We build small inspection ROVs. Our customers, who survey ship hulls, water tanks and dam walls, need steady close-up pictures, and a free-swimming vehicle drifts off the wall. We need a crawler wheel skid that bolts under our existing ROV. The pilot flies it to the wall. The skid then holds itself there, drives along the surface and turns on the spot either way. The walls are steel or concrete, flat or gently curved, with welds and shell growth, in fresh or salt water.

Our trade is small-batch machining. There is no money for mould tools, and one fitter assembles and services the skids with hand tools.

The ROV rests on two rails. Between them, 30 mm above their underside is free. Positions are from the ROV's middle.

| Item | Target or limit |
|---|---|
| ROV carried | 13 kg in air |
| Rails | 244 mm over outer faces, up to 10 mm thick, lower edges rounded 6 mm; they turn up on a 37 mm radius from 186 mm ahead |
| Rail holes, each side | four for M6, 23.5 mm above the underside, 197.5 and 60.5 mm ahead, 76 and 184.5 mm behind |
| Supply from the ROV | 28 V DC, 325 W at work, 15 A peak, RS-485; cable with 5/8-18 locking sleeve |
| Depth | 50 m (5 bar), IP68 |
| Holding force | at least 200 N |
| Continuous pull, for the tether | at least 90 N at 50 m |
| Speed | at least 0.3 m/s |
| Welds and growth to pass under rigid parts | 20 mm high |
| Size | 500 x 550 x 200 mm (length, width, height) |
| Mass | 17 kg in air; at most 1 kg heavy in the sea |
| Volume and cost | 30 a year; build cost up to €9,000 |

---

## What the wall asks

Three cases size the skid. On deck, ROV and skid weigh up to 30 kg, or 74 N a wheel. On the wall, the hold must be 200 N; I size the structure for 275 N, so that the suction has room above its target. At 50 m the sea presses every housing with 0.5 MPa. With a friction of 0.6, 200 N of hold carries 120 N of pull, so the 90 N is within reach of the tyres if that friction holds. They need at least 90/200 = 0.45, which has to be tested on wet growth.

## Holding on without touching

Magnets fail on concrete. A propeller that pushes the skid to the wall can be 200 mm across at most between the axles. Even an ideal open one needs T^1.5 / √(2ρA) = 200^1.5 / √(2 × 1,025 × 0.0314) = 352 W, more than the 325 W the ROV supplies at work.

A vaned rotor that spins water under a shroud makes low pressure without pumping a jet. The force is (π/4)ρω²R⁴, with ω the water's own speed. With a 168 mm rotor, water turning at 73.4 rad/s gives 216 N. I estimate that the water follows at 0.66 of the rotor's speed, which makes 1,070 rpm and 1.44 N m, or 161 W at the shaft.

That ratio depends on the gap at the wall. The rigid lip stays 25 mm up, to pass 20 mm welds. If the open gap drops the ratio to 0.4, the same rotor gives only 90 N at 1,130 rpm. So a neoprene skirt, 3 mm thick, closes the gap to 2 mm and folds over welds. The 0.66 is for a gap of 5 mm, which leaves 3 mm for wear and hollow walls. A band clamp holds the skirt, because it will wear.

A frameless brushless motor, 70 x 23 mm and rated 1.55 N m, drives the rotor directly. It needs no gearbox, and its can ends at z 112, below the ROV's seat at 133.5.

## Four driven wheels

Two driven wheels would each need 90/2 × 0.081 = 3.6 N m, plus about 0.4 N m of seal and bearing drag. With four, each needs 1.8 + 0.4 = 2.2 N m. A bought 42 mm planetary gearmotor gives 2.54 N m at 40 rpm, which suits four wheels and not two. On 162 mm tyres, 40 rpm is 0.34 m/s. The skid steers by running its sides at different speeds, so there is no linkage.

## Motors that reach into the wheels

A front gearmotor with its encoder is 127 mm long. If it ended at the frame's outer face, 131 mm from the middle, it would start 4 mm from the middle and leave no room for electronics. If the tyre stood wholly outboard of the gearhead, the skid would be 561 mm wide. So the gearhead reaches 31 mm into the tyre, and the skid is 499 mm wide.

Each motor's aluminium housing is also the stub axle. A journal cap closes it over the coupling, and the wheel runs on that cap on a 50 x 55 x 50 polymer bush, centred under the tread. A collar on the adapter shaft and two thrust washers pass side loads into the cap, so the gearhead sees only the force that flexes the coupling through 0.2 mm of play.

## Sealing on the small shaft

Sliding rings in a 57.15 mm bore would keep the wheel hub dry, but I estimate up to 2.7 N m of drag at 50 m, more than the motor's rating. The sea would also push with 0.5 × π/4 × 57.15² = 1,283 N. Sealed on the 12.67 mm adapter shaft, that thrust is 63 N. So two pressure lip seals run there, and the wheel hub floods. The large X-rings all stand still.

## Frames, floats and weight in the sea

The side frames are 19 mm HDPE, which is lighter than water. It is thick enough to mill a 10 mm ledge for each rail and leave a 9 mm flange for its screws. Aluminium sheet would need a separate ledge and more foam. A 12 mm aluminium plate joins the frames and carries the suction motor.

Rigid polyurethane foam of 190 kg/m³ lifts 0.83 kg a litre. It fills the room beside the motor, behind it and outside the frames. Air-filled tyres would collapse at 5 bar, so foam of 240 kg/m³ fills them. The skid weighs 15.4 kg and displaces 14.2 l: 15.4 − 14.2 × 1.025 = 0.8 kg heavy.

## Thirty a year, and no moulds

A tyre mould at some €10,000 would add over €300 to each of the first year's skids, so the tyres are bought model-truck tyres with one bead trimmed. Frames, axle plates and floats are milled from sheet or block with corners a cutter can follow. Hubs, housings, caps and the shroud are turned, then drilled, and milled where they need flats. The wet aluminium is hard anodised, so fits allow for growth: the journal is turned to 49.9 and ends at 49.94 mm. Shafts are 316 stainless, plunge ground under the seals so that no spiral pumps water past the lips.

Gearmotors, the frameless motor kit, couplings, bearings, seals, connectors and jumpers are bought.

## Power and cables

The ROV's cable plugs into the front hub. Two boards there each run the two motors of one side. Only the front motors have encoders, which saves cost and cores in the rear cable. At work the wheels take 4 × 0.75 A and the impeller 8.6 A: 11.6 A, or 325 W. One jumper runs to the rear axle and one to the suction motor. Both lie in the open well between the inner floats and are laid in from above, so no plug is threaded through a hole. Their sockets are of opposite gender, so they cannot be swapped.

## Assembly and service

Each axle and the suction motor are closed and vacuum-tested on the bench. The motor plate takes the suction motor, then the starboard side, the tie rods, the rear float and the port side. The axles rise into open slots in the frames, and four plates close these. Each plate bears on a flat of the housing and takes the motor's torque. Jumpers, shroud and rotor follow.

To drop an axle, the fitter first removes the rotor and shroud with their nine screws, because the axle's connectors overhang the skirt. I accept that for the larger rotor.

## Check against the brief

- **ROV, 13 kg, rails and holes:** load and holes met: 13 × 9.81/2 = 64 N lies along each HDPE ledge, and the eight holes are 157 − 133.5 = 23.5 mm above it. The rear float takes 146 − 133.5 = 12.5 of the free 30 mm. The fit is open: the flanges stand 2 × (112 + 10) = 244 mm apart, the rails' own width without play. I ask the buyer for the rails' tolerance, and the ledges must be cut deeper to suit.
- **Supply:** the connector matches; the power is to be tested, as the 325 W at work is an estimate without margin. The 15 A peak equals the rating of the inlet's three 5 A pins a pole. The impeller motor needs an estimated 27 of the 28 V.
- **50 m, IP68:** to be tested.
- **Hold, 200 N:** to be tested; estimated 216 N at 1,070 rpm and a 5 mm gap, or 216/1.025 = 211 N in fresh water. A 6 mm gap leaves about 196 N, under the target, and a skirt that starts at 5 mm gets there with 1 mm of wear or on a hollow wall of 10 m radius (0.14²/(2 × 10) = 1 mm). So the new skirt starts at 2 mm: worn by 1 mm, and with that hollow across the wider track (0.193²/(2 × 10) = 1.9 mm), it leaves 2 + 1 + 1.9 = 4.9 mm and 216 N. On a hull that bulges as much, only 2 − 1.9 = 0.1 mm is left, so a new skirt may rub and cost pull; that is to be tested too. While new, it needs a slower rotor, as at 240 N a turn already takes 0.4 + 1.9 × 240/216 = 2.5 N m a wheel. On the bulging hull the smaller gap raises the hold further: at the 20 N a millimetre found between 5 and 6 mm, to about 240 + 1.9 × 20 = 278 N, and a turn would take 0.4 + 1.9 × 278/216 = 2.85 N m, over the motor's 2.54. So the rotor must run slower still there. The tank test, with the grille in place, sets the speeds for a new and a worn skirt on flat, hollow and bulging walls, to stay under 240 N on each, and must show that 200 N is left on the hollow one.
- **Pull, 90 N:** to be tested; 4 × (2.54 − 0.40)/0.081 = 106 N at 50 m.
- **Turning on the spot:** to be tested; estimated 2.3 of 2.54 N m at 50 m with 216 N of hold, and 2.5 with 240 N.
- **Speed:** met, 0.32 m/s even on the tyre's shoulder.
- **20 mm welds:** met under rigid parts, with 25 mm. When the front wheels climb such a weld, the skid's middle rises 10 mm. The gap is then 2 + 10 = 12 mm and the hold under 196 N, so the 200 N is missed there. How far it drops is to be tested, and I ask the buyer whether that will do during the climb.
- **Size:** met, 442 x 499 x 176 mm.
- **Mass:** met in air by calculation, 15.4 kg (15 nominal). In the sea to be tested: the calculated 0.8 kg leaves less than 0.2 kg, about 1% of the skid's mass.
- **Cost:** not costed; the parts and hours must be priced against the €9,000 before release. Bought tyres, machined stock, shared boards and two encoders serve it.

Two more points stay open. There is no brake, only gearing and shorted motors, which slow a wheel but don't lock it. If the standing skid creeps under the tether's pull in the tank, the boards must hold it by the front encoders, or it needs a brake. And there is no anode, so the aluminium relies on its coating, and beside stainless steel the sea pits it at any scratch. An anode must be added, and its weight counted with the grille's.

With no guard under the rotor, the bare vanes can cut a hand on deck, so a fixed grille must close the shroud's mouth. This need is missed: the model below has no grille, and I won't release it without one.

The grille has 9 mm of height, from the vanes' ends at z 29 down to the 20 mm welds, or 9 − 1.9 = 7.1 mm to pass them on the bulging hull too, and its openings must keep a fingertip off the vanes at the distance that this allows. But its bars brake the water that has to spin at the wall. The 216 N is without them, and the motor has only 1.55 − 1.44 = 0.11 N m left to make up for the loss, while the supply has nothing left, as the 325 W at work are used up. Openings, distance and hold have to be worked out together, with trials in the tank, and the weight of the grille and the anode in the sea must fit in the less than 0.2 kg that is left.

design.py (build123d, millimetres) builds the pieces and their assembly, and ends with product, the parts list, where each made piece names the folder of its shop programs. Its other words: bodies: what moves as one, the first standing still; joins: how the copies of a body hold; joints: a tree, each at 0 in the pose drawn; rolls: how it runs on the floor; cables: drawn only; order: each copy with the way it comes from, and how far; show: about six seconds of the product at work; along: threaded on before the wire is fixed; carries: the load of its use; yearly: how many are made in a year; spec: the ratings, loads, sizes and flows of such a product; drives: what moves each axis; tools: tool points with their payload. Part 1 of 3:

FILE: design.py
"""Four-wheel with vortex suction, for an inspection ROV. Forward is -x, port is -y."""
import functools
import math

from build123d import *


# ---- Threads: (major diameter, pitch, tap drill)
M2_5, M3, M4, M5, M6 = (2.5, 0.45, 2.05), (3, 0.5, 2.5), (4, 0.7, 3.3), (5, 0.8, 4.2), (6, 1, 5)
UNC_6 = (3.5, 25.4 / 32, 2.7)  # 6-32 UNC
UNF_10 = (4.8, 25.4 / 32, 4.05)  # 10-32 UNF
UNC_QUARTER = (6.35, 25.4 / 20, 5.1)  # 1/4-20 UNC
UNF_PORT = (11.1, 25.4 / 20, 9.9)  # 7/16-20 UNF, for micro wet-mate bulkhead connectors
CLEAR_M2_5, CLEAR_M3, CLEAR_M4, CLEAR_M5, CLEAR_M6, CLEAR_6 = 2.9, 3.4, 4.5, 5.5, 6.6, 3.8
LOCK_T, WASHER_M4_T, WASHER_M5_T, WASHER_M6_T, ROTOR_WASHER_T = 0.8, 0.8, 1, 1.6, 1.2
SINK_M2_5, SINK_M3, SINK_M4 = 5.6, 6.7, 9  # ISO 10642 heads
EDGE = 0.5  # broken edges and lead-ins

# ---- Layout. A station is a distance from the middle plane along an axle.
WHEELBASE = 280
AXLE_X = WHEELBASE / 2
TYRE_R = 81
AXLE_Z = TYRE_R
TREAD_AT = 193  # station of the tread's middle
CLEARANCE = 25  # under the shroud

# ---- Side frames
FRAME_AT = 112  # station of the inner face
FRAME_T, FLANGE_T = 19, 9
FRAME_TOP, FRAME_BOTTOM = 176, 52
NOSE_X, NOSE_Z, BROW_X, CHIN_X = -220, 158, -218, -186  # the raked front end
TAIL_X, HEEL_X = 211, 185  # the raked rear end
FRAME_CORNER, FOOT_CORNER, FRAME_ROUND = 10, 5, 4
NOTCH_FROM, NOTCH_TO, NOTCH_Z = -46, 62.5, 143.5
LEDGE_Z, LEDGE_CURL, LEDGE_CURL_X, LEDGE_COVE = 133.5, 37, -186, 5  # seat of the ROV's frame
ROV_HOLES, ROV_HOLE_D = [(x, 157) for x in (-197.5, -60.5, 76, 184.5)], 6.5
RODS = [(81, 127), (176, 127)]
STACK_FIXINGS = [(-80, 127), (-73, 109)]
FRAME_BORE_D, FRAME_BORE_DEEP = 11.5, 7
TIE_HOLES, TIE_HOLE_D = [(-58, 63.5), (-49, 63.5), (68, 92), (68, 81)], 4
SLOT_W, SLOT_MOUTH = 54.2, 4  # open axle slots
CAP_SCREW_X, CAP_HOLE_DEEP = 36, 26
CROSS_D, CROSS_L, CROSS_SEAT, CROSS_Z = 10, 12, 9.9, 68  # cross dowels for the axle plates' screws, pressed in

# ---- Axle mounting plates
CAP_L, CAP_H, CAP_T, CAP_CORNER = 84, 10, 18.8, 3

# ---- Outboard floats
FLOAT_TOP, FLOAT_BOTTOM, FLOAT_TOP_W, FLOAT_BOTTOM_W, FLOAT_T = 129.5, 73.5, 95, 70, 64
FLOAT_CORNER, FLOAT_ROUND = 9, 6
FLOAT_HOLES = [(-31, 114.5), (31, 114.5), (0, 86)]
FLOAT_BORE_D = 12.5
FLOAT_FLOOR = 19  # under the screw heads

# ---- Inner floats: a stack of three plates against each frame
STACK_X, STACK_L, STACK_TOP, STACK_T = -21, 192, 136, 24
STACK_KNEE, INNER_FOOT, MIDDLE_FOOT = 116, (93, 20), (68.5, 23)  # (bottom, rake): clear of the motor plate, the axle and the cross dowels
KEEL_HALF, KEEL_TOP, KEEL_CORNER, ARM_GAP = 108, 105, 6.5, (2, 3)  # the first plate fills the room between the axles
KEEL_FOOT, KEEL_KNEE = 96, 76  # its lower corners are notched, so that a driver reaches the cross dowels' slots
POT_D, POT_L, POT_SEAT = 9, 12, 9.1  # threaded inserts, bonded in the first plate
STACK_CORNER, STACK_ROUND = 11, 5
STACK_SCREWS = [(x, 123) for x in (-70, 0, 70)]  # from the stack's middle
CUP_D, CUP_BORE = 11.5, 9
CUP_SEAT, CUP_H, CUP_FLOOR = 11.8, 9, 2

# ---- Rear float and its rods
BLOCK_FROM, BLOCK_TO, BLOCK_W, BLOCK_TOP = 74, 201, 70, 146
BLOCK_SEAM_X, BLOCK_SEAM_DEEP = 154, 0.5
BLOCK_BOTTOM, SADDLE_HALF, SADDLE_CORNER = 101, 36, 9
GRIP_Z, GRIP_TO, GRIP_RAMP = 117, 100, 10  # room for fingers over the rear jumper's locking sleeve
ROD_D, ROD_THREAD = 8, 14

# ---- Tyres: 1:10 truck tyre, 66 x 43.00-25
LUGS = 20
TYRE_HALF, SHOULDER_HALF, SHOULDER_R = 56.5, 54.5, 76.5
BEAD_R, BEAD_T, BEAD_HALF, BEAD_OUT = 36.1, 4, 45, 55
RIB_R, RIB_T = 55, 0.4
DIAMOND_R, DIAMOND_W, DIAMOND_H, DIAMOND_FLOOR = 58.5, 7, 4.5, 55.4  # a shallow recess under each lug
TRIM_R = 54  # the inboard bead is trimmed off
CASING_R, CASING_HALF, CASING_CORNER = 69.5, 52.5, 12  # inside
# the gap between two lugs: (distance from the tread's middle, angles of its two flanks, floor radius, corner radius)
TREAD = [(0, 13, 18, 75, 1), (5, 10, 20.5, 75, 2), (12, 14, 25.5, 74.7, 2), (21, 19, 31, 74.3, 2.5), (31, 23, 35.5, 73.5, 3), (41, 26, 39, 72, 3.5),
         (49, 27, 40.5, 69.3, 4.5), (53.5, 27.5, 41, 65, 5), (58, 27.5, 41, 57, 5.5)]
LUG_DRAFT = 10
SCREW_GAP = TREAD[1]  # the tyre screws sit in the middle of this section
TYRE_SCREW_AT, TYRE_SCREW_R, TYRE_SPOT_D, TYRE_PILOT_D, TYRE_PILOT_DEEP = SCREW_GAP[0], 72, 7.4, 2.7, 9.5
WHEEL_TURNS = (-51, -51, 51, 57)

# ---- Central hubs
HUB_D, HUB_HALF, WAIST_D, HUB_FLAT = 76, 56, 63, 33
WEB_HALF, WEB_BORE, FRONT_WAIST = 23, 38, (26, 44.5)  # the front hub's web, and the stations of its waist
REAR_WEB, REAR_WAIST = (19, 45), (22, BLOCK_W / 2 + 0.2)  # the rear float lies between the rear hub's collars
SEAL_BORE, SEAL_LEAD, SEAL_LEAD_L = 57.15, 59, 2.5  # gland of size 328 X-rings (AS568)
PORT_AT, SPARE_AT, REAR_TEST_AT = 16, 10, -12  # a 19 mm open spanner passes between the two penetrators
FLANGE_PCD, FLANGE_THREAD = 67, 7
BOARD_R, BOARD_T, BOARD_PCD, BOARD_ANGLES, BOARD_HOLE_D = 27.5, 1.6, 46, (45, 135, 270), 3.2
STANDOFF_D, STANDOFF_L, STANDOFF_THREAD = 6, 3, 7

# ---- Gearmotors: 42 mm planetary, 84:1
GEAR_AT = 167.5  # station of the mounting face
GEAR_D, GEAR_L, MOTOR_D, MOTOR_L, ENCODER_D, ENCODER_L = 42, 52, 41.8, 61, 30, 14
GEAR_PILOT_D, GEAR_PILOT_H, GEAR_PCD, GEAR_THREAD = 25, 2.5, 32, 7
GEAR_SHAFT_D, GEAR_SHAFT_L, GEAR_SHAFT_IN, GEAR_SHAFT_FLAT, GEAR_FLAT_L = 7.94, 22, 8, 3, 13
GEAR_SHOULDER_D, GEAR_SHOULDER_Z = 11, 8.4  # the coupling stops on it
TERMINAL_R, TERMINAL_H, ENCODER_SOCKET, ENCODER_SOCKET_DEEP = 17.5, 5, -8, 5

# ---- Motor housings: z = 0 at the inner flange's seat
SPIGOT_D, SPIGOT_L, HOUSING_FLANGE, BODY_D = 57.05, 20, 4, 48  # a spigot at each end: for the central hub, and for the journal cap
COLLAR_D, COLLAR_T, OUTER_FLANGE, NECK_D, NECK_FLAT = 60, 4, 6, 54, 24
NECK_FROM, NECK_TO = FRAME_AT - HUB_HALF - 0.3, FRAME_AT + FRAME_T - HUB_HALF + 0.6  # room for the thickest sheet
OUTER_SEAT = NECK_TO + OUTER_FLANGE
GROOVE_W, GROOVE_ROOT, SPIGOT_GROOVES = 6, 48, (2.7, 11.5)  # from a spigot's seat; the rings stand still, and are squeezed 14 %
MOTOR_BORE, PILOT_BORE, SNOUT_D = 42.1, 25.05, 45.5
BULKHEAD_FROM, BULKHEAD_T = GEAR_AT - HUB_HALF, 3.5
HOUSING_END = BULKHEAD_FROM + BULKHEAD_T
ACCESS_D = 6  # through the outer flange, for the driver of the inner flange's screws

# ---- Couplings and adapter shafts: z = 0 at the shaft's outer end
FACE_AT, WHEEL_WALL = 244, 4  # station of the wheel's face, and the wall under its screw
ADAPTER_AT = FACE_AT - WHEEL_WALL
COUPLING_D, COUPLING_L, COUPLING_BIG, SET_IN, SET_L = 28.6, 31.8, 12.7, 5.5, 7.9
COUPLING_AT = GEAR_AT + GEAR_SHOULDER_Z
SLEEVE_T, SLEEVE_FROM = 1, 10  # the sleeve leaves the inner set screw bare
SHANK_D, SHANK_L, SHANK_FLAT, SHANK_FLAT_L, ADAPTER_THREAD = 12.67, 10, 5.5, 7, 11
STOP_D, STOP_T = 24, 1.5  # the collar that keeps the wheel on
STOP_AT = COUPLING_AT + COUPLING_L + STOP_T  # station of its outer face
DOWEL_D, DOWEL_L, DOWEL_Z, DOWEL_HOLE = 3.18, 28.6, -15.7, 3.2  # slides in greased; the ends of the hub's slot keep it
INNER_THRUST, OUTER_THRUST, THRUST_T, END_PLAY = (28, 13), (40, 30), 1.5, 0.2  # (outside, bore) of the polymer washers on the journal cap's two faces

# ---- Journal caps: z = 0 at the flange's seat
# The sea is sealed out on the adapter shaft, and floods the wheel hub. At 50 m, seals, thrust washer and bush take 0.4 N m of the gearmotor's 2.54.
JOURNAL_AT = HUB_HALF + OUTER_SEAT
JOURNAL_D, JOURNAL_BORE, JOURNAL_COLLAR, JOURNAL_STEP = 49.9, 46, 60.5, 3  # anodising brings the journal to 49.94
JOURNAL_FLOOR = STOP_AT + END_PLAY + THRUST_T - JOURNAL_AT
AXLE_SEAL, AXLE_SEAL_BACK, AXLE_SEAL_WALL = (12.7, 22.2, 4.8), 16, 1.5  # 1/2 x 7/8 x 3/16 in; two in a row, with grease between them, against a wall
AXLE_SEAL_Z = JOURNAL_FLOOR + AXLE_SEAL_WALL
JOURNAL_L, JOURNAL_BOSS_H = AXLE_SEAL_Z + 2 * AXLE_SEAL[2] + 0.2, 1.2  # the boss centres the outer thrust washer
JOURNAL_END = JOURNAL_L - JOURNAL_BOSS_H

# ---- Wheel hubs: z = 0 at the face
FACE_D, FACE_T, SPOT_D, SPOT_DEEP = 72, 6, 13.5, 0.4
BARREL_D, BARREL_FLAT, BARREL_FLAT_L, WHEEL_L, WHEEL_FLANGE = 62, 18, 13.5, 81, 4
WHEEL_FLOOR = FACE_AT - JOURNAL_AT - JOURNAL_END - THRUST_T - END_PLAY
WHEEL_ROOM, FLOOD_D, FLOOD_Z = 52.5, 3, -23.6  # two holes at the inserts' joints let the sea in and out
BUSH_OD, BUSH_L, BUSH_PRESS = 55, 50, 0.09  # polymer sleeve bearing, H7 seat, wetted by the sea
BUSH_BORE = 50.17  # as bought; pressed in, it closes to 50.08 (E10)
DRIVE_SLOT_W, DRIVE_SLOT_L, DRIVE_SLOT_DEEP = 3.3, 30.4, 3.6
SOCKET_D, SMALL_GLAND_D, SMALL_GLAND_W = 12.7, 17, 3.4  # a size 112 X-ring (AS568) and the sealing screw keep the socket and its thread dry
INSERT_R = CASING_R + 1  # the tyre is stretched on, and grips
INSERT_PLAY, INSERT_CORNER, INSERT_RECESS_D, INSERT_STEP_D = 0.2, 6.5, 2 * (BEAD_R + BEAD_T) + 1, FACE_D + 1

# ---- Connectors
STUB_L, NUT_AF, NUT_H, SOCKET_BODY_D, SOCKET_L, BOOT_L = 12.7, 19, 6, 15.9, 20, 20
OVAL_L, OVAL_W, OVAL_T, OVAL_PITCH, OVAL_THREAD = 30, 19, 3, 23, 5.8  # flange of the jumpers' sockets; its two screws clock the contacts
OVAL_PILOT_D, OVAL_PILOT_L, OVAL_HOLE_D = 7.9, 9, 8
CONTACT_D, CONTACT_R, CONTACT_L, NOSE_D = 2, 4, 9, 12.5
REAR_PLUG_TURN, MOTOR_PLUG_TURN = -10, -10  # the way each jumper leaves its socket
GLAND_D, GLAND_DEEP = 16.2, 1.35  # face gland of a size 014 O-ring (AS568)
LOCK_D, LOCK_FROM, ELBOW_Z, ELBOW_L, JUMPER_D = 21, 9, 29, 18, 6
CLIP_W, CLIP_T, CLIP_LEG, CLIP_END, CLIP_SHUT = 10, 1.2, 11, 16, 2.6  # nylon P-clip for a 6 mm cable
POST_PLACE, CLIP_TURN = (44, -33), -45  # the rear jumper's clip stands on a post beside the motor, open from above
POST_AF, POST_L, POST_STUD, POST_THREAD = 7, 45, 7, 10

# ---- Suction module: z = 0 at the motor plate's underside
PLATE_Z, PLATE_T, PLATE_SCREW_X, PLATE_THREAD = 56, 12, 68, 18
PLATE_ARM, PLATE_WAIST, PLATE_CORNER = 16, 60, 16
PASS_W, PASS_TO, PASS_CORNER = 34, 58, 7  # the motor drops out with its socket on
CAN_D, CAN_H, CAN_FLANGE_D, CAN_FLANGE, CAN_CHAMFER, CAN_PCD, CAN_ROOF = 78, 56, 102, 7, 3, 91, 4
CAN_PLAY = 0.2
STATOR_D, STATOR_BORE, STATOR_Z, STATOR_L, WINDING_H, STATOR_SLOTS = 70, 51, 3, 23, 5, 18
MAGNET_BORE, MAGNET_GAP, MAGNET_OVER, MAGNET_POLES = 40, 0.6, 2, 20
STATOR_SEAT, WINDING_ROOM, WINDING_FLOOR = 70.05, 68, STATOR_Z - WINDING_H - 1
DRIVER_Z, DRIVER_R, DRIVER_CHORD, DRIVER_PCD, DRIVER_ANGLES, DRIVER_HOLE_D = 37.5, 33.5, 29.5, 60, (50, 130, 270), 2.7
CARRIER_FOOT, CARRIER_UNDER, CARRIER_TOP, CARRIER_BORE, CARRIER_POST = 27, 32.8, 34, 52, 7
LUG_W, LUG_H, LUG_PLAY, LUG_NOTCH_R = 8, 2.5, 0.2, 33.5  # a lug on the base's jacket clocks the carrier
# A pin in the base clocks it to the can. Turned any other way, the base lands on that pin before the driver meets the can's walls.
INDEX_D, INDEX_L, INDEX_ANGLE, INDEX_SEAT, INDEX_HOLE = 4, 16, 112.5, 3.97, 4.2
LEAD_NOTCH_W, LEAD_NOTCH_TO, LEAD_NOTCH_CORNER = 13, 33, 3.2
DRIVER_ROOM, DRIVER_ROOM_Z, DRIVER_ROOM_CORNER = 54, 42, 6.5  # between the two thick walls that hold the ports
CAN_FLAT, CAN_FLAT_FROM, CAN_PORT_Z = 36, 36.5, 46.5
CAN_GROOVE_D, CAN_GROOVE_W, CAN_GROOVE_DEEP = 77, 2.8, 1.5  # face gland of a 77 x 2 O-ring
BASE_T, BOSS_D, BOSS_H, JACKET_D, JACKET_H, JACKET_SEAT = 6, 32, 27, 73.95, 31, 74
BEARING_ID, BEARING_OD, BEARING_W, BEARING_Z, SPACER_L, BEARING_SHOULDER = 12, 24, 6, 9, 3, 21  # 6901
BEARING_TOP = BEARING_Z + 2 * BEARING_W + SPACER_L
BEARING_PRESS, BEARING_SLIDE = 0.005, 0.01  # shaft k5; the outer rings slide in H7
LIP_SEAL_W, LIP_SEAT, LIP_SQUEEZE = 6, 12.3, 0.2  # two seals in a row, with grease between them
PLATED_LAND, CHROME_T = 11.97, 0.025  # the bearings' inner rings, 11.992 at the least, slide past the seals' land
LIP_LAND = PLATED_LAND - 2 * CHROME_T  # as ground, before its chrome
BORE_CLIP_D, BORE_CLIP_T, SHAFT_CLIP_D, SHAFT_CLIP_T = 25.2, 1.2, 11.5, 1  # DIN 472 and DIN 471 grooves, 0.1 wider
BELL_Z, BELL_TOP, BELL_ROOM, BELL_RIM, BELL_BORE, BELL_PRESS = 28, 34, 34, 44, 10, 0.05
SHAFT_COLLAR, SHAFT_THREAD = 15, 12.2
ROTOR_D, ROTOR_TOP, ROTOR_T = 168, -8, 4
ROTOR_HUB_D, ROTOR_HUB_H, ROTOR_BORE, ROTOR_FLANGE_D, ROTOR_FLANGE_T, ROTOR_PCD = 17, 13.5, 10, 38, 4, 28
VANES, VANE_T, VANE_H, VANE_FROM = 8, 4, 15, 31
KEY_W, KEY_L, KEY_SHAFT_DEEP, KEY_HUB_DEEP = 3, 10, 1.8, 1.4  # DIN 6885
KEY_Z = ROTOR_TOP - 6.5
SHROUD_D, SHROUD_BORE, SHROUD_ROOF, SHROUD_PCD = 184, 174, 2.5, 120
SHROUD_H = PLATE_Z - CLEARANCE
SHROUD_THREAD = 5
SHROUD_CHAMFER, SHROUD_COVE = 7, 3  # the roof's edge clears the inner floats
SKIRT_BORE, SKIRT_T, SKIRT_GAP = 180, 3, 2  # stock sleeving, and its height over the hull when new; wear and hollow walls may add 3
SKIRT_LAP, SKIRT_STRETCH, SKIRT_BEAD_H, SKIRT_BEAD_L = 16, 1, 0.5, 2.5  # it is stretched over a bead on the shroud's lip, up to a step
BAND_W, BAND_T, BAND_BITE = 9, 0.7, 0.1  # worm-drive clamp (DIN 3017), drawn into the skirt
WORM_D, WORM_L, WORM_FOOT, WORM_AF, WORM_HEAD = 10, 20, (3, 13), 7, 7  # its housing and the head of its screw

# ---- Plugs on the boards: (x and y of the row's middle, pitch, height)
SUPPLY_PLUG, BUS_PLUG, REAR_MOTOR_PLUG = (0, 9.5, 3.96, 11), (0, 0.5, 2, 6), (0, -14, 2.5, 7)  # JST VH, PH and XH on a controller's inboard side
FRONT_MOTOR_PLUG, ENCODER_PLUG = (0, 18, 2.5, 7), (0, ENCODER_SOCKET, 2, 6)  # JST XH and PH on its outboard side
PHASE_PLUG, POWER_PLUG, HALL_PLUG = (-7.5, 0, 3.96, 4.7), (-8, 21.6, 3.96, 4.7), (22, 1, 1, 1.5)  # JST VH and SH, lying on the impeller driver
DRIVER_BUS_PLUG = (-17, -22, 2, 6)  # JST PH, upright
VH_CRIMP, VH_REACH, SH_REACH = 5, 18, 4.6  # from the pins of a lying plug to its crimps, and to its back
DRIVER_WIRE_D, POWER_WIRE_D, MOTOR_WIRE_D, SIGNAL_D = 1.7, 1.6, 1.3, 1.5  # 16 AWG in thin ETFE, 18 AWG, 22 AWG, thin twisted cores
WIRE_PITCH = 2.2  # where the wires leave a connector
COIL_R, COIL_BEND, COIL_FROM, COIL_TOP = 14.3, 7.2, 110, 5.8  # the middle wire of a controller's service coil
PAIR_R, PAIR_Z = 16.3, 10.5  # the service coil of a rear motor's pair

UP, DOWN = (Align.CENTER, Align.CENTER, Align.MIN), (Align.CENTER, Align.CENTER, Align.MAX)


def polar(radius, angle):
    return radius * math.cos(math.radians(angle)), radius * math.sin(math.radians(angle))


def ring_of(diameter, count, first=0):
    return [polar(diameter / 2, first + k * 360 / count) for k in range(count)]


def radial(angle, radius, z=0):
    """A plane on a round piece's side, looking outward."""
    return Plane((*polar(radius, angle), z), x_dir=(0, 0, 1), z_dir=(*polar(1, angle), 0))


def half_section(points):
    """Half section of a turned piece, from (diameter, z) points."""
    with BuildSketch(Plane.XZ) as section:
        Polygon(*[(d / 2, z) for d, z in points], align=None)
    return section.sketch


def rounded_outline(corners):
    """An outline through (x, y, corner radius) points."""
    with BuildSketch() as outline:
        Polygon(*[c[:2] for c in corners], align=None)
        for x, y, radius in corners:
            if radius:
                fillet(outline.vertices().sort_by_distance((x, y, 0))[0], radius)
    return outline.sketch


def drill_depth(thread, depth):
    return round(depth + 1.7 * thread[1], 1)


def tapped_hole(thread, depth):
    """The room of a blind tapped hole, from z = 0 down."""
    with BuildPart() as hole:
        Cylinder(thread[0] / 2, depth, align=DOWN)
        Cylinder(thread[2] / 2, drill_depth(thread, depth), align=DOWN)
    return hole.part


def drilled_hole(d, depth):
    """The room of a blind hole with its drill's point, from z = 0 down."""
    with BuildPart() as hole:
        revolve(half_section([(0, 0), (d, 0), (d, -depth), (0, -depth - 0.3 * d)]))
    return hole.part


# ================================================================ Frames and floats
# These flat pieces lie in their XY plane: x as in the skid, y its height.

FRAME_CORNERS = [(CHIN_X, FRAME_BOTTOM, FOOT_CORNER), (HEEL_X, FRAME_BOTTOM, FOOT_CORNER), (TAIL_X, FRAME_TOP, FRAME_CORNER),
                 (NOTCH_TO, FRAME_TOP, FRAME_CORNER), (NOTCH_TO, NOTCH_Z, FRAME_CORNER), (NOTCH_FROM, NOTCH_Z, FRAME_CORNER),
                 (NOTCH_FROM, FRAME_TOP, FRAME_CORNER), (BROW_X, FRAME_TOP, FRAME_CORNER), (NOSE_X, NOSE_Z, FRAME_CORNER)]
PLATE_SCREWS = [(side * PLATE_SCREW_X, PLATE_Z + PLATE_T / 2) for side in (-1, 1)]
CAP_SCREWS = [end * AXLE_X + side * CAP_SCREW_X for end in (-1, 1) for side in (-1, 1)]
CROSS_HOLES = [(x, CROSS_Z) for x in CAP_SCREWS]


def rebate_corners():
    """The rebate in a frame's inner face that takes the ROV's frame."""
    x0, x1, top = LEDGE_CURL_X - LEDGE_CURL, TAIL_X + 20, FRAME_TOP + 20
    return [(x0, LEDGE_Z, LEDGE_CURL), (x1, LEDGE_Z, 0), (x1, top, 0), (x0, top, 0)]


def slot_corners(x):
    """An axle slot, with its rounded mouth."""
    half, top, below = SLOT_W / 2, AXLE_Z + NECK_D / 2, FRAME_BOTTOM - 10
    wide, arch = half + SLOT_MOUTH + 1, NECK_D / 2
    return [(x - wide, below, 0), (x + wide, below, 0), (x + wide, FRAME_BOTTOM, 0), (x + half, FRAME_BOTTOM, SLOT_MOUTH), (x + half, top, arch),
            (x - half, top, arch), (x - half, FRAME_BOTTOM, SLOT_MOUTH), (x - wide, FRAME_BOTTOM, 0)]


@functools.cache
def make_port_frame():
    with BuildPart() as rebate:
        extrude(rounded_outline(rebate_corners()), FRAME_T - FLANGE_T)
        fillet(rebate.faces().sort_by(Axis.Z)[-1].edges(), LEDGE_COVE)
    with BuildPart() as frame:
        extrude(rounded_outline(FRAME_CORNERS), FRAME_T)
        fillet(frame.faces().sort_by(Axis.Z)[-1].edges(), FRAME_ROUND)
        add(rebate.part, mode=Mode.SUBTRACT)
        for x in (-AXLE_X, AXLE_X):
            extrude(rounded_outline(slot_corners(x)), FRAME_T, mode=Mode.SUBTRACT)
        with Locations((0, 0, FRAME_T)):
            for places, d in ((ROV_HOLES, ROV_HOLE_D), (PLATE_SCREWS, CLEAR_M6), (FLOAT_HOLES, CLEAR_M5), (TIE_HOLES, TIE_HOLE_D)):
                with Locations(*places):
                    Hole(d / 2)
            with Locations(*RODS, *STACK_FIXINGS):
                CounterBoreHole(CLEAR_M4 / 2, FRAME_BORE_D / 2, FRAME_BORE_DEEP)
        with Locations(*CROSS_HOLES):
            Cylinder(CROSS_SEAT / 2, (FRAME_T + CROSS_L) / 2, align=UP, mode=Mode.SUBTRACT)  # its floor puts the dowel's thread in line
        with Locations(*[Plane((x, FRAME_BOTTOM, FRAME_T / 2), z_dir=(0, -1, 0)) for x in CAP_SCREWS]):
            add(drilled_hole(CLEAR_M5, CAP_HOLE_DEEP), mode=Mode.SUBTRACT)
    return frame.part


def make_starboard_frame():
    with BuildPart() as frame:
        mirror(make_port_frame(), about=Plane.XY)
    return frame.part


def cap_corners():
    top, seat = -NECK_FLAT, FRAME_BOTTOM - AXLE_Z
    right = [(CAP_L / 2, seat - CAP_H, CAP_CORNER), (CAP_L / 2, seat, 1), (NECK_D / 2, seat, CAP_CORNER), (NECK_D / 2, top, EDGE)]
    return right + [(-x, y, r) for x, y, r in right[::-1]]


def make_axle_plate():
    """Closes an axle slot; its tongue bears on the housing's flat and takes the motor's torque."""
    with BuildPart() as plate:
        extrude(rounded_outline(cap_corners()), CAP_T)
        with Locations(*[Plane((side * CAP_SCREW_X, FRAME_BOTTOM - AXLE_Z - CAP_H, CAP_T / 2), z_dir=(0, -1, 0)) for side in (-1, 1)]):
            Hole(CLEAR_M5 / 2)
    return plate.part


FLOAT_CORNERS = [(-FLOAT_BOTTOM_W / 2, FLOAT_BOTTOM, FLOAT_CORNER), (FLOAT_BOTTOM_W / 2, FLOAT_BOTTOM, FLOAT_CORNER),
                 (FLOAT_TOP_W / 2, FLOAT_TOP, FLOAT_CORNER), (-FLOAT_TOP_W / 2, FLOAT_TOP, FLOAT_CORNER)]


def make_outboard_float():
    with BuildPart() as block:
        extrude(rounded_outline(FLOAT_CORNERS), FLOAT_T)
        fillet(block.faces().sort_by(Axis.Z)[-1].edges(), FLOAT_ROUND)
        with Locations(*[(x, y, FLOAT_T) for x, y in FLOAT_HOLES]):
            CounterBoreHole(CLEAR_M5 / 2, FLOAT_BORE_D / 2, FLOAT_T - FLOAT_FLOOR)
    return block.part


def stack_corners(bottom, rake):
    right = [(STACK_L / 2 - rake, bottom), (STACK_L / 2, STACK_KNEE), (STACK_L / 2, STACK_TOP)]
    return [(x, y, STACK_CORNER) for x, y in right + [(-x, y) for x, y in right[::-1]]]


def from_stack_middle(places, hand):
    return [(hand * (x - STACK_X), *rest) for x, *rest in places]


def keel_corners(hand):
    """The first plate: down to the frame's foot, with a notch over each arm of the motor plate."""
    front, back = STACK_X - STACK_L / 2, STACK_X + STACK_L / 2
    half, roof = PLATE_ARM / 2 + ARM_GAP[0], PLATE_Z + PLATE_T + ARM_GAP[1]
    notches = [place for x, _ in PLATE_SCREWS for place in ((x - half, FRAME_BOTTOM), (x - half, roof), (x + half, roof), (x + half, FRAME_BOTTOM))]
    end = [(KEEL_FOOT, FRAME_BOTTOM), (KEEL_FOOT, KEEL_KNEE), (KEEL_HALF, KEEL_KNEE + KEEL_HALF - KEEL_FOOT), (KEEL_HALF, KEEL_TOP)]
    keel = [*[(-x, y) for x, y in end[::-1]], *notches, *end, (back, KEEL_TOP)]
    crown = [(back, STACK_TOP), (front, STACK_TOP), (front, STACK_KNEE)]
    return from_stack_middle([(x, y, KEEL_CORNER) for x, y in keel] + [(x, y, STACK_CORNER) for x, y in crown], hand)


def stack_blank(corners):
    with BuildPart() as plate:
        extrude(rounded_outline(corners), STACK_T)
        fillet(plate.faces().sort_by(Axis.Z)[-1].edges(), STACK_ROUND)
    return plate.part


def make_inner_float_plate():
    with BuildPart() as plate:
        add(stack_blank(stack_corners(*INNER_FOOT)))
        with Locations(*[(x, y, STACK_T) for x, y in STACK_SCREWS]):
            CounterBoreHole(CLEAR_M5 / 2, CUP_SEAT / 2, CUP_H)
    return plate.part


def make_middle_float_plate():
    with BuildPart() as plate:
        add(stack_blank(stack_corners(*MIDDLE_FOOT)))
        with Locations(*STACK_SCREWS):
            Hole(CLEAR_M5 / 2)
    return plate.part


M5_POTS = [(STACK_X + x, y) for x, y in STACK_SCREWS] + FLOAT_HOLES


def make_starboard_float_plate():
    """Its inserts lie flush against the frame, so no screw clamps the frame on foam."""
    with BuildPart() as plate:
        add(stack_blank(keel_corners(1)))
        with Locations(*[Plane((x, y, 0), z_dir=(0, 0, -1)) for x, y in from_stack_middle(M5_POTS + STACK_FIXINGS, 1)]):
            CounterBoreHole(CLEAR_M5 / 2, POT_SEAT / 2, POT_L)
    return plate.part


def make_port_float_plate():
    with BuildPart() as plate:
        mirror(make_starboard_float_plate(), about=Plane.YZ)
    return plate.part


CUP_OUTSIDE = [(CUP_D - 0.4, CUP_H), (CUP_D, CUP_H - 0.2), (CUP_D, 0.3), (CUP_D - 0.6, 0)]


def make_screw_cup():
    """Lines a counterbore and spreads the screw's load in the foam."""
    with BuildPart() as cup:
        revolve(half_section([(0, CUP_H), *CUP_OUTSIDE, (0, 0)]))
        with Locations((0, 0, CUP_H)):
            CounterBoreHole(CLEAR_M5 / 2, CUP_BORE / 2, CUP_H - CUP_FLOOR)
    return cup.part


def block_corners():
    heel, roof = AXLE_X + SADDLE_HALF, AXLE_Z + HUB_FLAT
    return [(BLOCK_FROM, GRIP_Z, 1), (GRIP_TO, GRIP_Z, SADDLE_CORNER), (GRIP_TO + GRIP_RAMP, roof, SADDLE_CORNER), (heel, roof, SADDLE_CORNER),
            (heel, BLOCK_BOTTOM, 1), (BLOCK_TO, BLOCK_BOTTOM, 1), (BLOCK_TO, BLOCK_TOP, 1), (BLOCK_FROM, BLOCK_TOP, 1)]


def make_rear_float():
    with BuildPart() as block:
        extrude(rounded_outline(block_corners()), BLOCK_W)
        with Locations(*RODS):
            Hole((ROD_D + 0.1) / 2)
        with BuildSketch():
            with Locations((BLOCK_SEAM_X, BLOCK_TOP)):
                RegularPolygon(BLOCK_SEAM_DEEP, 4)  # seam across the top
        extrude(amount=BLOCK_W, mode=Mode.SUBTRACT)
    return block.part


def make_tie_rod():
    with BuildPart() as rod:
        Cylinder(ROD_D / 2, 2 * FRAME_AT)
        chamfer(rod.edges().filter_by(GeomType.CIRCLE), EDGE)
        with Locations(Plane.XY.offset(FRAME_AT), Plane.YX.offset(FRAME_AT)):
            add(tapped_hole(M4, ROD_THREAD), mode=Mode.SUBTRACT)
    return rod.part


# ================================================================ Axles
# z runs outboard along the axle, y is up.

HUB_OUTSIDE = [(HUB_D - 2 * EDGE, HUB_HALF), (HUB_D, HUB_HALF - EDGE), (HUB_D, 0)]
HUB_FLATS = (0, 90, 180)  # toward the skid's middle, up, and away from it
FLANGE_SCREWS = ring_of(FLANGE_PCD, 4, 45)
BOARD_SCREWS = [polar(BOARD_PCD / 2, angle) for angle in BOARD_ANGLES]
OVAL_SCREWS = [(side * OVAL_PITCH / 2, 0) for side in (-1, 1)]


def hub_inside(half, bore):
    return [(SEAL_LEAD, HUB_HALF), (SEAL_BORE, HUB_HALF - SEAL_LEAD_L), (SEAL_BORE, half), (bore + 2 * EDGE, half), (bore, half - EDGE), (bore, 0)]


def hub_blank(web, waist):
    """A barrel with three flats, which run out into a waist on each side, and two collars for the flange screws."""
    with BuildPart() as hub:
        revolve(half_section(hub_inside(*web)[::-1] + HUB_OUTSIDE))
        with Locations((0, 0, waist[0])):
            add(tube(HUB_D, WAIST_D, waist[1] - waist[0]), mode=Mode.SUBTRACT)
        with Locations(*[(x, y, HUB_HALF) for x, y in FLANGE_SCREWS]):
            add(tapped_hole(UNC_6, FLANGE_THREAD), mode=Mode.SUBTRACT)
        mirror(about=Plane.XY)
        with Locations(*[radial(angle, HUB_FLAT) for angle in HUB_FLATS]):
            Box(sum(waist), HUB_D, HUB_D, align=UP, mode=Mode.SUBTRACT)
    return hub.part


def socket_holes(wall):
    """The room of a flanged socket's pilot and screws, from z = 0 down."""
    with BuildPart() as holes:
        Cylinder(OVAL_HOLE_D / 2, wall, align=DOWN)
        with Locations(*OVAL_SCREWS):
            add(tapped_hole(M3, OVAL_THREAD))
    return holes.part


def make_rear_hub():
    with BuildPart() as hub:
        add(hub_blank(REAR_WEB, REAR_WAIST))
        with Locations(radial(0, HUB_FLAT)):
            add(socket_holes(HUB_FLAT), mode=Mode.SUBTRACT)
        with Locations(radial(180, HUB_FLAT, SPARE_AT)):
            Cylinder(UNF_PORT[0] / 2, HUB_FLAT, align=DOWN, mode=Mode.SUBTRACT)  # spare port
        with Locations(radial(180, HUB_FLAT, REAR_TEST_AT)):
            Cylinder(UNF_10[0] / 2, HUB_FLAT, align=DOWN, mode=Mode.SUBTRACT)  # vacuum test port
    return hub.part


def make_front_hub():
    with BuildPart() as hub:
        add(hub_blank((WEB_HALF, WEB_BORE), FRONT_WAIST))
        with Locations(radial(0, HUB_FLAT, PORT_AT), radial(0, HUB_FLAT, -PORT_AT), radial(90, HUB_FLAT)):
            Cylinder(UNF_PORT[0] / 2, HUB_FLAT, align=DOWN, mode=Mode.SUBTRACT)  # ports for the two jumpers and the ROV's cable
        with Locations(radial(180, HUB_FLAT)):
            Cylinder(UNF_10[0] / 2, HUB_FLAT, align=DOWN, mode=Mode.SUBTRACT)  # vacuum test port
        with Locations(*[Plane((x, y, side * WEB_HALF), z_dir=(0, 0, side)) for x, y in BOARD_SCREWS for side in (-1, 1)]):
            add(tapped_hole(M3, STANDOFF_THREAD), mode=Mode.SUBTRACT)
    return hub.part


HOUSING_WHEEL_END = [(SNOUT_D - 2 * EDGE, HOUSING_END), (SNOUT_D, HOUSING_END - EDGE), (SNOUT_D, OUTER_SEAT + SPIGOT_L), (SPIGOT_D - 1.2, OUTER_SEAT + SPIGOT_L),
                     (SPIGOT_D, OUTER_SEAT + SPIGOT_L - 1.5), (SPIGOT_D, OUTER_SEAT), (HUB_D - 2 * EDGE, OUTER_SEAT), (HUB_D, OUTER_SEAT - EDGE)]
FLANGE_RIM = [(HUB_D - 2 * EDGE, 0), (HUB_D, EDGE)]
HOUSING_HUB_END = [(SPIGOT_D - 1.2, -SPIGOT_L), (SPIGOT_D, 1.5 - SPIGOT_L), (SPIGOT_D, 0), *FLANGE_RIM]
MOTOR_ROOM = [(MOTOR_BORE + 2, -SPIGOT_L), (MOTOR_BORE, 1 - SPIGOT_L), (MOTOR_BORE, BULKHEAD_FROM), (PILOT_BORE + 2 * EDGE, BULKHEAD_FROM), (PILOT_BORE, BULKHEAD_FROM + EDGE)]
# grooves: (root diameter, from, to)
HUB_END_GROOVES = [(GROOVE_ROOT, -z - GROOVE_W, -z) for z in SPIGOT_GROOVES[::-1]]
WHEEL_END_GROOVES = [(GROOVE_ROOT, OUTER_SEAT + z, OUTER_SEAT + z + GROOVE_W) for z in SPIGOT_GROOVES[::-1]]
WAIST_GROOVES = [(NECK_D, NECK_FROM, NECK_TO), (BODY_D, HOUSING_FLANGE, NECK_FROM - COLLAR_T), (COLLAR_D, NECK_FROM - COLLAR_T, NECK_FROM)]
GEAR_SCREWS, JOURNAL_SCREWS = ring_of(GEAR_PCD, 4), ring_of(FLANGE_PCD, 4)


def make_motor_housing():
    """Stub axle, pressure housing and heat sink of one gearmotor."""
    with BuildPart() as housing:
        revolve(half_section(HOUSING_WHEEL_END + HOUSING_HUB_END[::-1] + MOTOR_ROOM + [(PILOT_BORE, HOUSING_END)]))
        for root, start, end in HUB_END_GROOVES + WHEEL_END_GROOVES + WAIST_GROOVES:
            revolve(half_section([(root, start), (HUB_D, start), (HUB_D, end), (root, end)]), mode=Mode.SUBTRACT)
        with Locations(radial(270, NECK_FLAT, (NECK_FROM + NECK_TO) / 2)):
            Box(NECK_TO - NECK_FROM, HUB_D, HUB_D, align=UP, mode=Mode.SUBTRACT)  # torque flat
        for places, d, z, length in ((FLANGE_SCREWS, CLEAR_6, 0, HOUSING_FLANGE), (FLANGE_SCREWS, ACCESS_D, NECK_TO, OUTER_FLANGE),
                                     (JOURNAL_SCREWS, UNC_6[0], NECK_TO, OUTER_FLANGE), (GEAR_SCREWS, CLEAR_6, BULKHEAD_FROM, BULKHEAD_T)):
            with Locations(*[(x, y, z) for x, y in places]):
                Cylinder(d / 2, length, align=UP, mode=Mode.SUBTRACT)
    return housing.part


JOURNAL_FROM, JOURNAL_BOSS_D = SPIGOT_L + 1 + JOURNAL_STEP, OUTER_THRUST[1] - 0.2
JOURNAL_OUTSIDE = [(JOURNAL_BOSS_D - 0.6, JOURNAL_L), (JOURNAL_BOSS_D, JOURNAL_L - 0.3), (JOURNAL_BOSS_D, JOURNAL_END), (JOURNAL_D - 1.6, JOURNAL_END), (JOURNAL_D, JOURNAL_END - 2),
                   (JOURNAL_D, JOURNAL_FROM), (JOURNAL_COLLAR - 2 * EDGE, JOURNAL_FROM), (JOURNAL_COLLAR, JOURNAL_FROM - EDGE), (JOURNAL_COLLAR, HOUSING_FLANGE),
                   (HUB_D - 2 * EDGE, HOUSING_FLANGE), (HUB_D, HOUSING_FLANGE - EDGE)]
JOURNAL_INSIDE = [(SEAL_LEAD, 0), (SEAL_BORE, SEAL_LEAD_L), (SEAL_BORE, SPIGOT_L + 1), (JOURNAL_BORE + 2 * EDGE, SPIGOT_L + 1), (JOURNAL_BORE, SPIGOT_L + 1 + EDGE),
                  (JOURNAL_BORE, JOURNAL_FLOOR), (AXLE_SEAL_BACK, JOURNAL_FLOOR)]
AXLE_SEAL_SEAT = [(AXLE_SEAL[1] + 0.6, JOURNAL_L), (AXLE_SEAL[1], JOURNAL_L - 0.8), (AXLE_SEAL[1], AXLE_SEAL_Z), (AXLE_SEAL_BACK, AXLE_SEAL_Z)]


def make_journal_cap():
    """Closes the housing over the coupling. The wheel's bush runs on it, and its end holds the shaft's seals and takes the thrust both ways."""
    with BuildPart() as cap:
        revolve(half_section(JOURNAL_OUTSIDE + FLANGE_RIM[::-1] + JOURNAL_INSIDE + AXLE_SEAL_SEAT[::-1]))
        with Locations(*JOURNAL_SCREWS):
            Cylinder(CLEAR_6 / 2, HOUSING_FLANGE, align=UP, mode=Mode.SUBTRACT)
    return cap.part


BUSH_END = TREAD_AT - BUSH_L / 2 - FACE_AT
BUSH_FROM = BUSH_END + BUSH_L
BARREL_FROM = WHEEL_FLANGE - WHEEL_L  # the inserts lie between two flanges
SMALL_GLAND_Z = DRIVE_SLOT_DEEP + SMALL_GLAND_W - WHEEL_FLOOR
WHEEL_MOUTH = [(FACE_D - 2, -WHEEL_L), (FACE_D, 1 - WHEEL_L)]
WHEEL_FACE = [(FACE_D - 2 * EDGE, 0), (FACE_D, -EDGE)]
WHEEL_INSIDE = [(BUSH_OD + 2, -WHEEL_L), (BUSH_OD, 3 - WHEEL_L), (BUSH_OD, BUSH_FROM), (WHEEL_ROOM, BUSH_FROM), (WHEEL_ROOM, -WHEEL_FLOOR),
                (SMALL_GLAND_D + 1.6, -WHEEL_FLOOR), (SMALL_GLAND_D, 1.5 - WHEEL_FLOOR)]

WHEEL_SOCKET = [(SMALL_GLAND_D, SMALL_GLAND_Z), (SOCKET_D, SMALL_GLAND_Z), (SOCKET_D, -WHEEL_WALL), (0, -WHEEL_WALL)]
BARREL_FLATS = (90, 270)
DRIVE_SLOT_ENDS = [side * (DRIVE_SLOT_L - DRIVE_SLOT_W) / 2 for side in (-1, 1)]


def make_wheel_hub():
    with BuildPart() as hub:
        revolve(half_section([(0, 0), *WHEEL_FACE, *WHEEL_MOUTH[::-1], *WHEEL_INSIDE, *WHEEL_SOCKET]))
        CounterBoreHole(CLEAR_M6 / 2, SPOT_D / 2, SPOT_DEEP)
        with Locations((0, 0, BARREL_FROM)):
            add(tube(FACE_D, BARREL_D, -FACE_T - BARREL_FROM), mode=Mode.SUBTRACT)
        with Locations(*[radial(angle, BARREL_FLAT, -FACE_T - BARREL_FLAT_L / 2) for angle in BARREL_FLATS]):
            Box(BARREL_FLAT_L, FACE_D, FACE_D, align=UP, mode=Mode.SUBTRACT)  # two flats drive the inserts
        with Locations(radial(BARREL_FLATS[0], 0, FLOOD_Z)):
            Hole(FLOOD_D / 2)
        with BuildSketch(Plane.XY.offset(-WHEEL_FLOOR)):
            SlotOverall(DRIVE_SLOT_L, DRIVE_SLOT_W, rotation=90)  # takes the dowel
        extrude(amount=DRIVE_SLOT_DEEP, mode=Mode.SUBTRACT)
        with Locations(*[Plane((0, y, -WHEEL_FLOOR), z_dir=(0, 0, -1)) for y in DRIVE_SLOT_ENDS]):
            add(drilled_hole(DRIVE_SLOT_W, DRIVE_SLOT_DEEP), mode=Mode.SUBTRACT)
    return hub.part


STOP_Z = STOP_AT - ADAPTER_AT
SHANK_FROM = STOP_Z - STOP_T
ADAPTER_END = SHANK_FROM - SHANK_L
ADAPTER_LAND = [(SHANK_D - 1.6, 0), (SHANK_D, -2), (SHANK_D, STOP_Z), (STOP_D, STOP_Z)]
ADAPTER_SHANK = [(SHANK_D - 2 * EDGE, ADAPTER_END), (SHANK_D, ADAPTER_END + EDGE), (SHANK_D, SHANK_FROM), (STOP_D, SHANK_FROM)]


def make_adapter_shaft():
    """Its collar lies behind the journal cap's end, so a pull on the wheel goes into the housing and not through the coupling. The seals' land is plunge ground."""
    with BuildPart() as shaft:
        revolve(half_section([(0, 0), *ADAPTER_LAND, *ADAPTER_SHANK[::-1], (0, ADAPTER_END)]))
        add(tapped_hole(UNC_QUARTER, ADAPTER_THREAD), mode=Mode.SUBTRACT)
        with Locations(radial(90, 0, DOWEL_Z)):
            Hole(DOWEL_HOLE / 2)
        with Locations(radial(90, SHANK_FLAT, SHANK_FROM - SET_IN)):
            Box(SHANK_FLAT_L, SHANK_D, SHANK_D, align=UP, mode=Mode.SUBTRACT)  # seat of the set screw
    return shaft.part


def tube(outside, inside, length):
    with BuildPart() as ring:
        Cylinder(outside / 2, length, align=UP)
        Hole(inside / 2)
    return ring.part


INSERT_BORE, FORK_W = BARREL_D + INSERT_PLAY, 2 * BARREL_FLAT + INSERT_PLAY
FORK_FROM = BEAD_HALF - BARREL_FLAT_L + INSERT_PLAY
FORK_FLOOR = FORK_FROM - 0.5
INSERT_STEP = FACE_AT + BARREL_FROM + INSERT_PLAY - TREAD_AT


def make_wheel_insert():
    """One of the two half shells of rigid, buoyant foam that fill a tyre; each forks over both flats of the hub. z = 0 at the tread's middle."""
    with BuildPart() as insert:
        Cylinder(INSERT_R, 2 * CASING_HALF)
        fillet(insert.edges().filter_by(GeomType.CIRCLE), CASING_CORNER)
        with Locations(Plane.XY.offset(BEAD_HALF), Plane.YX.offset(BEAD_HALF)):
            Cylinder(INSERT_RECESS_D / 2, CASING_HALF, align=UP, mode=Mode.SUBTRACT)  # for the bead, and for the journal cap's flange
        with Locations((0, 0, INSERT_STEP)):
            Cylinder(INSERT_STEP_D / 2, CASING_HALF, align=DOWN, mode=Mode.SUBTRACT)  # for the hub's inner flange
        with Locations((0, 0, FORK_FROM)):
            Cylinder(INSERT_BORE / 2, 2 * CASING_HALF, align=DOWN, mode=Mode.SUBTRACT)
        with BuildSketch(Plane.XY.offset(FORK_FLOOR)):
            RectangleRounded(BARREL_D + 1, FORK_W, INSERT_CORNER)
        extrude(amount=CASING_HALF, mode=Mode.SUBTRACT)
        split(bisect_by=Plane.YZ)
        with Locations(radial(0, INSERT_R, TYRE_SCREW_AT)):
            Hole(TYRE_PILOT_D / 2, TYRE_PILOT_DEEP)
    return insert.part


def make_wheel_controller():
    with BuildPart() as board:
        Cylinder(BOARD_R, BOARD_T, align=UP)
        with Locations(*BOARD_SCREWS):
            Hole(BOARD_HOLE_D / 2)
    return board.part


# ================================================================ Suction module

def plate_corners():
    outer, inner = PLATE_SCREW_X + PLATE_ARM / 2, PLATE_SCREW_X - PLATE_ARM / 2
    end = [(outer, FRAME_AT, 1), (inner, FRAME_AT, 1), (inner, PLATE_WAIST, PLATE_CORNER), (-inner, PLATE_WAIST, PLATE_CORNER), (-inner, FRAME_AT, 1), (-outer, FRAME_AT, 1)]
    return end + [(-x, -y, r) for x, y, r in end]


CAN_SCREWS, BASE_SCREWS = ring_of(CAN_PCD, 4, 45), ring_of(CAN_PCD, 4)
SHROUD_SCREWS = ring_of(SHROUD_PCD, 8, 22.5)
DRIVER_SCREWS = [polar(DRIVER_PCD / 2, angle) for angle in DRIVER_ANGLES]
POST_HOLE = tuple(-v for v in POST_PLACE)  # the module is turned half round in the skid
INDEX_PLACE = polar(CAN_PCD / 2, INDEX_ANGLE)


def plate_opening():
    """For the motor's can, with a keyhole for its socket."""
    with BuildSketch() as opening:
        Circle((CAN_D + 1) / 2)
        RectangleRounded(PASS_TO, PASS_W, PASS_CORNER, align=(Align.MIN, Align.CENTER))
    return opening.sketch


def make_motor_plate():
    with BuildPart() as plate:
        extrude(rounded_outline(plate_corners()), PLATE_T)
        extrude(plate_opening(), PLATE_T, mode=Mode.SUBTRACT)
        Cylinder((CAN_FLANGE_D + CAN_PLAY) / 2, CAN_FLANGE, align=UP, mode=Mode.SUBTRACT)  # locates the motor
        with Locations(*CAN_SCREWS, INDEX_PLACE):
            Hole(CLEAR_M4 / 2)
        with Locations(POST_HOLE):
            Hole(M4[0] / 2)
        with Locations(*[Plane((x, y, 0), z_dir=(0, 0, -1)) for x, y in SHROUD_SCREWS]):
            add(tapped_hole(M2_5, SHROUD_THREAD), mode=Mode.SUBTRACT)
        with Locations(*[Plane((x, side * FRAME_AT, PLATE_T / 2), z_dir=(0, side, 0)) for x, _ in PLATE_SCREWS for side in (-1, 1)]):
            add(tapped_hole(M6, PLATE_THREAD), mode=Mode.SUBTRACT)
    return plate.part


CAN_OUTSIDE = [(CAN_D - 2 * CAN_CHAMFER, CAN_H), (CAN_D, CAN_H - CAN_CHAMFER), (CAN_D, CAN_FLANGE), (CAN_FLANGE_D - 2 * EDGE, CAN_FLANGE), (CAN_FLANGE_D, CAN_FLANGE - EDGE)]
CAN_PORT = Location(radial(0, CAN_FLAT, CAN_PORT_Z)) * Rot(0, 0, 90)
CAN_RIM = [(CAN_FLANGE_D - 2 * EDGE, 0), (CAN_FLANGE_D, EDGE)]
CAN_INSIDE = [(JACKET_SEAT + 2 * EDGE, 0), (JACKET_SEAT, EDGE), (JACKET_SEAT, CARRIER_TOP + EDGE), (WINDING_ROOM, CARRIER_TOP + EDGE), (WINDING_ROOM, DRIVER_ROOM_Z)]


def driver_room():
    with BuildSketch() as room:
        Circle(WINDING_ROOM / 2)
        Rectangle(DRIVER_ROOM, CAN_D, mode=Mode.INTERSECT)
        fillet(room.vertices(), DRIVER_ROOM_CORNER)
    return room.sketch


def make_motor_can():
    """Lifts off the finished motor and its driver; the tails of its socket unplug."""
    with BuildPart() as can:
        revolve(half_section([(0, CAN_H), *CAN_OUTSIDE, *CAN_RIM[::-1], *CAN_INSIDE, (0, DRIVER_ROOM_Z)]))
        extrude(driver_room(), CAN_H - CAN_ROOF, mode=Mode.SUBTRACT)
        add(tube(CAN_GROOVE_D + 2 * CAN_GROOVE_W, CAN_GROOVE_D, CAN_GROOVE_DEEP), mode=Mode.SUBTRACT)
        with Locations(*CAN_SCREWS, *BASE_SCREWS):
            Hole(M4[0] / 2)
        with Locations(INDEX_PLACE):
            Hole(INDEX_HOLE / 2)
        with Locations(*[radial(angle, CAN_FLAT, CAN_FLAT_FROM) for angle in (0, 180)]):
            Box(CAN_H, CAN_D, CAN_D, align=(Align.MIN, Align.CENTER, Align.MIN), mode=Mode.SUBTRACT)  # seats of the socket and the test screw
        with Locations(CAN_PORT):
            add(socket_holes(CAN_FLAT), mode=Mode.SUBTRACT)
        with Locations(radial(180, CAN_FLAT, CAN_PORT_Z)):
            Cylinder(UNF_10[0] / 2, CAN_FLAT, align=DOWN, mode=Mode.SUBTRACT)  # vacuum test port
    return can.part


LUG_TOP = JACKET_H + LUG_H
BASE_OUTSIDE = [(JACKET_D - 2 * EDGE, LUG_TOP), (JACKET_D, LUG_TOP - EDGE), (JACKET_D, 0), (CAN_FLANGE_D - 2 * EDGE, 0), (CAN_FLANGE_D, -EDGE)]
BASE_RIM = [(CAN_FLANGE_D - 2 * EDGE, -BASE_T), (CAN_FLANGE_D, EDGE - BASE_T)]
STATOR_ROOM = [(BOSS_D - 2 * EDGE, BOSS_H), (BOSS_D, BOSS_H - EDGE), (BOSS_D, WINDING_FLOOR), (WINDING_ROOM, WINDING_FLOOR), (WINDING_ROOM, STATOR_Z), (STATOR_SEAT, STATOR_Z),
               (STATOR_SEAT, JACKET_H - EDGE), (STATOR_SEAT + 2 * EDGE, JACKET_H), (STATOR_SEAT + 2 * EDGE, LUG_TOP)]
BEARING_SEAT = [(BEARING_OD + 2 * EDGE, BOSS_H), (BEARING_OD + BEARING_SLIDE, BOSS_H - EDGE), (BEARING_OD + BEARING_SLIDE, BEARING_Z), (BEARING_SHOULDER, BEARING_Z)]
LIP_SEAL_SEAT = [(BEARING_OD + 0.8, -BASE_T), (BEARING_OD, 1 - BASE_T), (BEARING_OD, LIP_SEAT - BASE_T), (BEARING_SHOULDER, LIP_SEAT - BASE_T)]


def make_motor_base():
    """Holds the bearings in its boss and the stator in its jacket, and passes their heat to the sea."""
    with BuildPart() as base:
        revolve(half_section(STATOR_ROOM + BASE_OUTSIDE + BASE_RIM[::-1] + LIP_SEAL_SEAT + BEARING_SEAT[::-1]))
        with BuildSketch(Plane.XY.offset(JACKET_H)):
            Circle(JACKET_D)
            Rectangle(JACKET_D, LUG_W, align=(Align.MAX, Align.CENTER), mode=Mode.SUBTRACT)  # leaves the lug
        extrude(amount=LUG_H, mode=Mode.SUBTRACT)
        with Locations(INDEX_PLACE):
            Hole(INDEX_SEAT / 2)
        with Locations((0, 0, BEARING_TOP)):
            Cylinder(BORE_CLIP_D / 2, BORE_CLIP_T + 0.1, align=UP, mode=Mode.SUBTRACT)
        with Locations(*[Plane((x, y, -BASE_T), z_dir=(0, 0, -1)) for x, y in BASE_SCREWS]):
            CounterSinkHole(CLEAR_M4 / 2, SINK_M4 / 2, counter_sink_angle=90)
    return base.part


CARRIER_D = JACKET_D - 0.05
CARRIER_OUTSIDE = [(STATOR_D - 0.6, CARRIER_FOOT), (STATOR_D, CARRIER_FOOT + EDGE), (STATOR_D, JACKET_H), (CARRIER_D, JACKET_H)]
CARRIER_EDGE = [(CARRIER_D - 2 * EDGE, CARRIER_TOP), (CARRIER_D, CARRIER_TOP - EDGE)]
CARRIER_INSIDE = [(WINDING_ROOM, CARRIER_FOOT), (WINDING_ROOM, CARRIER_UNDER), (CARRIER_BORE, CARRIER_UNDER), (CARRIER_BORE, CARRIER_TOP)]


def make_driver_carrier():
    """Holds the driver on the jacket; the stator's leads rise through its two notches, well outside the bell."""
    with BuildPart() as carrier:
        revolve(half_section(CARRIER_OUTSIDE + CARRIER_EDGE[::-1] + CARRIER_INSIDE[::-1]))
        with BuildSketch(Plane.XY.offset(CARRIER_UNDER)):
            RectangleRounded(2 * LEAD_NOTCH_TO, LEAD_NOTCH_W, LEAD_NOTCH_CORNER)
        extrude(amount=CARRIER_TOP - CARRIER_UNDER, mode=Mode.SUBTRACT)
        with Locations(radial(90, LUG_NOTCH_R, CARRIER_TOP)):
            Box(CARRIER_D, LUG_W + LUG_PLAY, CARRIER_D, align=UP, mode=Mode.SUBTRACT)  # takes the jacket's lug
        with Locations(*[(x, y, DRIVER_Z) for x, y in DRIVER_SCREWS]):
            Cylinder(CARRIER_POST / 2, DRIVER_Z - CARRIER_TOP, align=DOWN)
            Hole(M2_5[0] / 2)
    return carrier.part


BEARING_SPACER, SHAFT_SPACER = (BEARING_OD - 0.1, BEARING_SHOULDER), (SHAFT_COLLAR, BEARING_ID + 0.1)  # outside, bore


def make_bearing_spacer():
    with BuildPart() as spacer:
        Cylinder(BEARING_SPACER[0] / 2, SPACER_L, align=UP)
        Hole(BEARING_SPACER[1] / 2)
    return spacer.part


def make_shaft_spacer():
    """Between the inner rings, so that the shaft is not pressed in through the balls."""
    with BuildPart() as spacer:
        Cylinder(SHAFT_SPACER[0] / 2, SPACER_L, align=UP)
        Hole(SHAFT_SPACER[1] / 2)
    return spacer.part


MAGNET_FROM, MAGNET_TO = STATOR_Z - MAGNET_OVER, STATOR_Z + STATOR_L + MAGNET_OVER
BELL_SKIRT = [(MAGNET_BORE - 1, MAGNET_FROM), (MAGNET_BORE - 0.03, MAGNET_FROM + EDGE), (MAGNET_BORE - 0.03, MAGNET_TO), (BELL_RIM, MAGNET_TO)]
BELL_BACK = [(BELL_RIM - 2 * EDGE, BELL_TOP), (BELL_RIM, BELL_TOP - EDGE)]
BELL_INSIDE = [(BELL_ROOM + 2 * EDGE, MAGNET_FROM), (BELL_ROOM, MAGNET_FROM + EDGE), (BELL_ROOM, BELL_Z), (BELL_BORE + 2 * EDGE, BELL_Z), (BELL_BORE, BELL_Z + EDGE)]


def make_magnet_bell():
    with BuildPart() as bell:
        revolve(half_section([*BELL_SKIRT, *BELL_BACK[::-1], (BELL_BORE, BELL_TOP), *BELL_INSIDE[::-1]]))
    return bell.part


SHAFT_END = ROTOR_TOP - ROTOR_HUB_H + 0.2  # short of the hub's end, so the screw clamps the hub on the shoulder
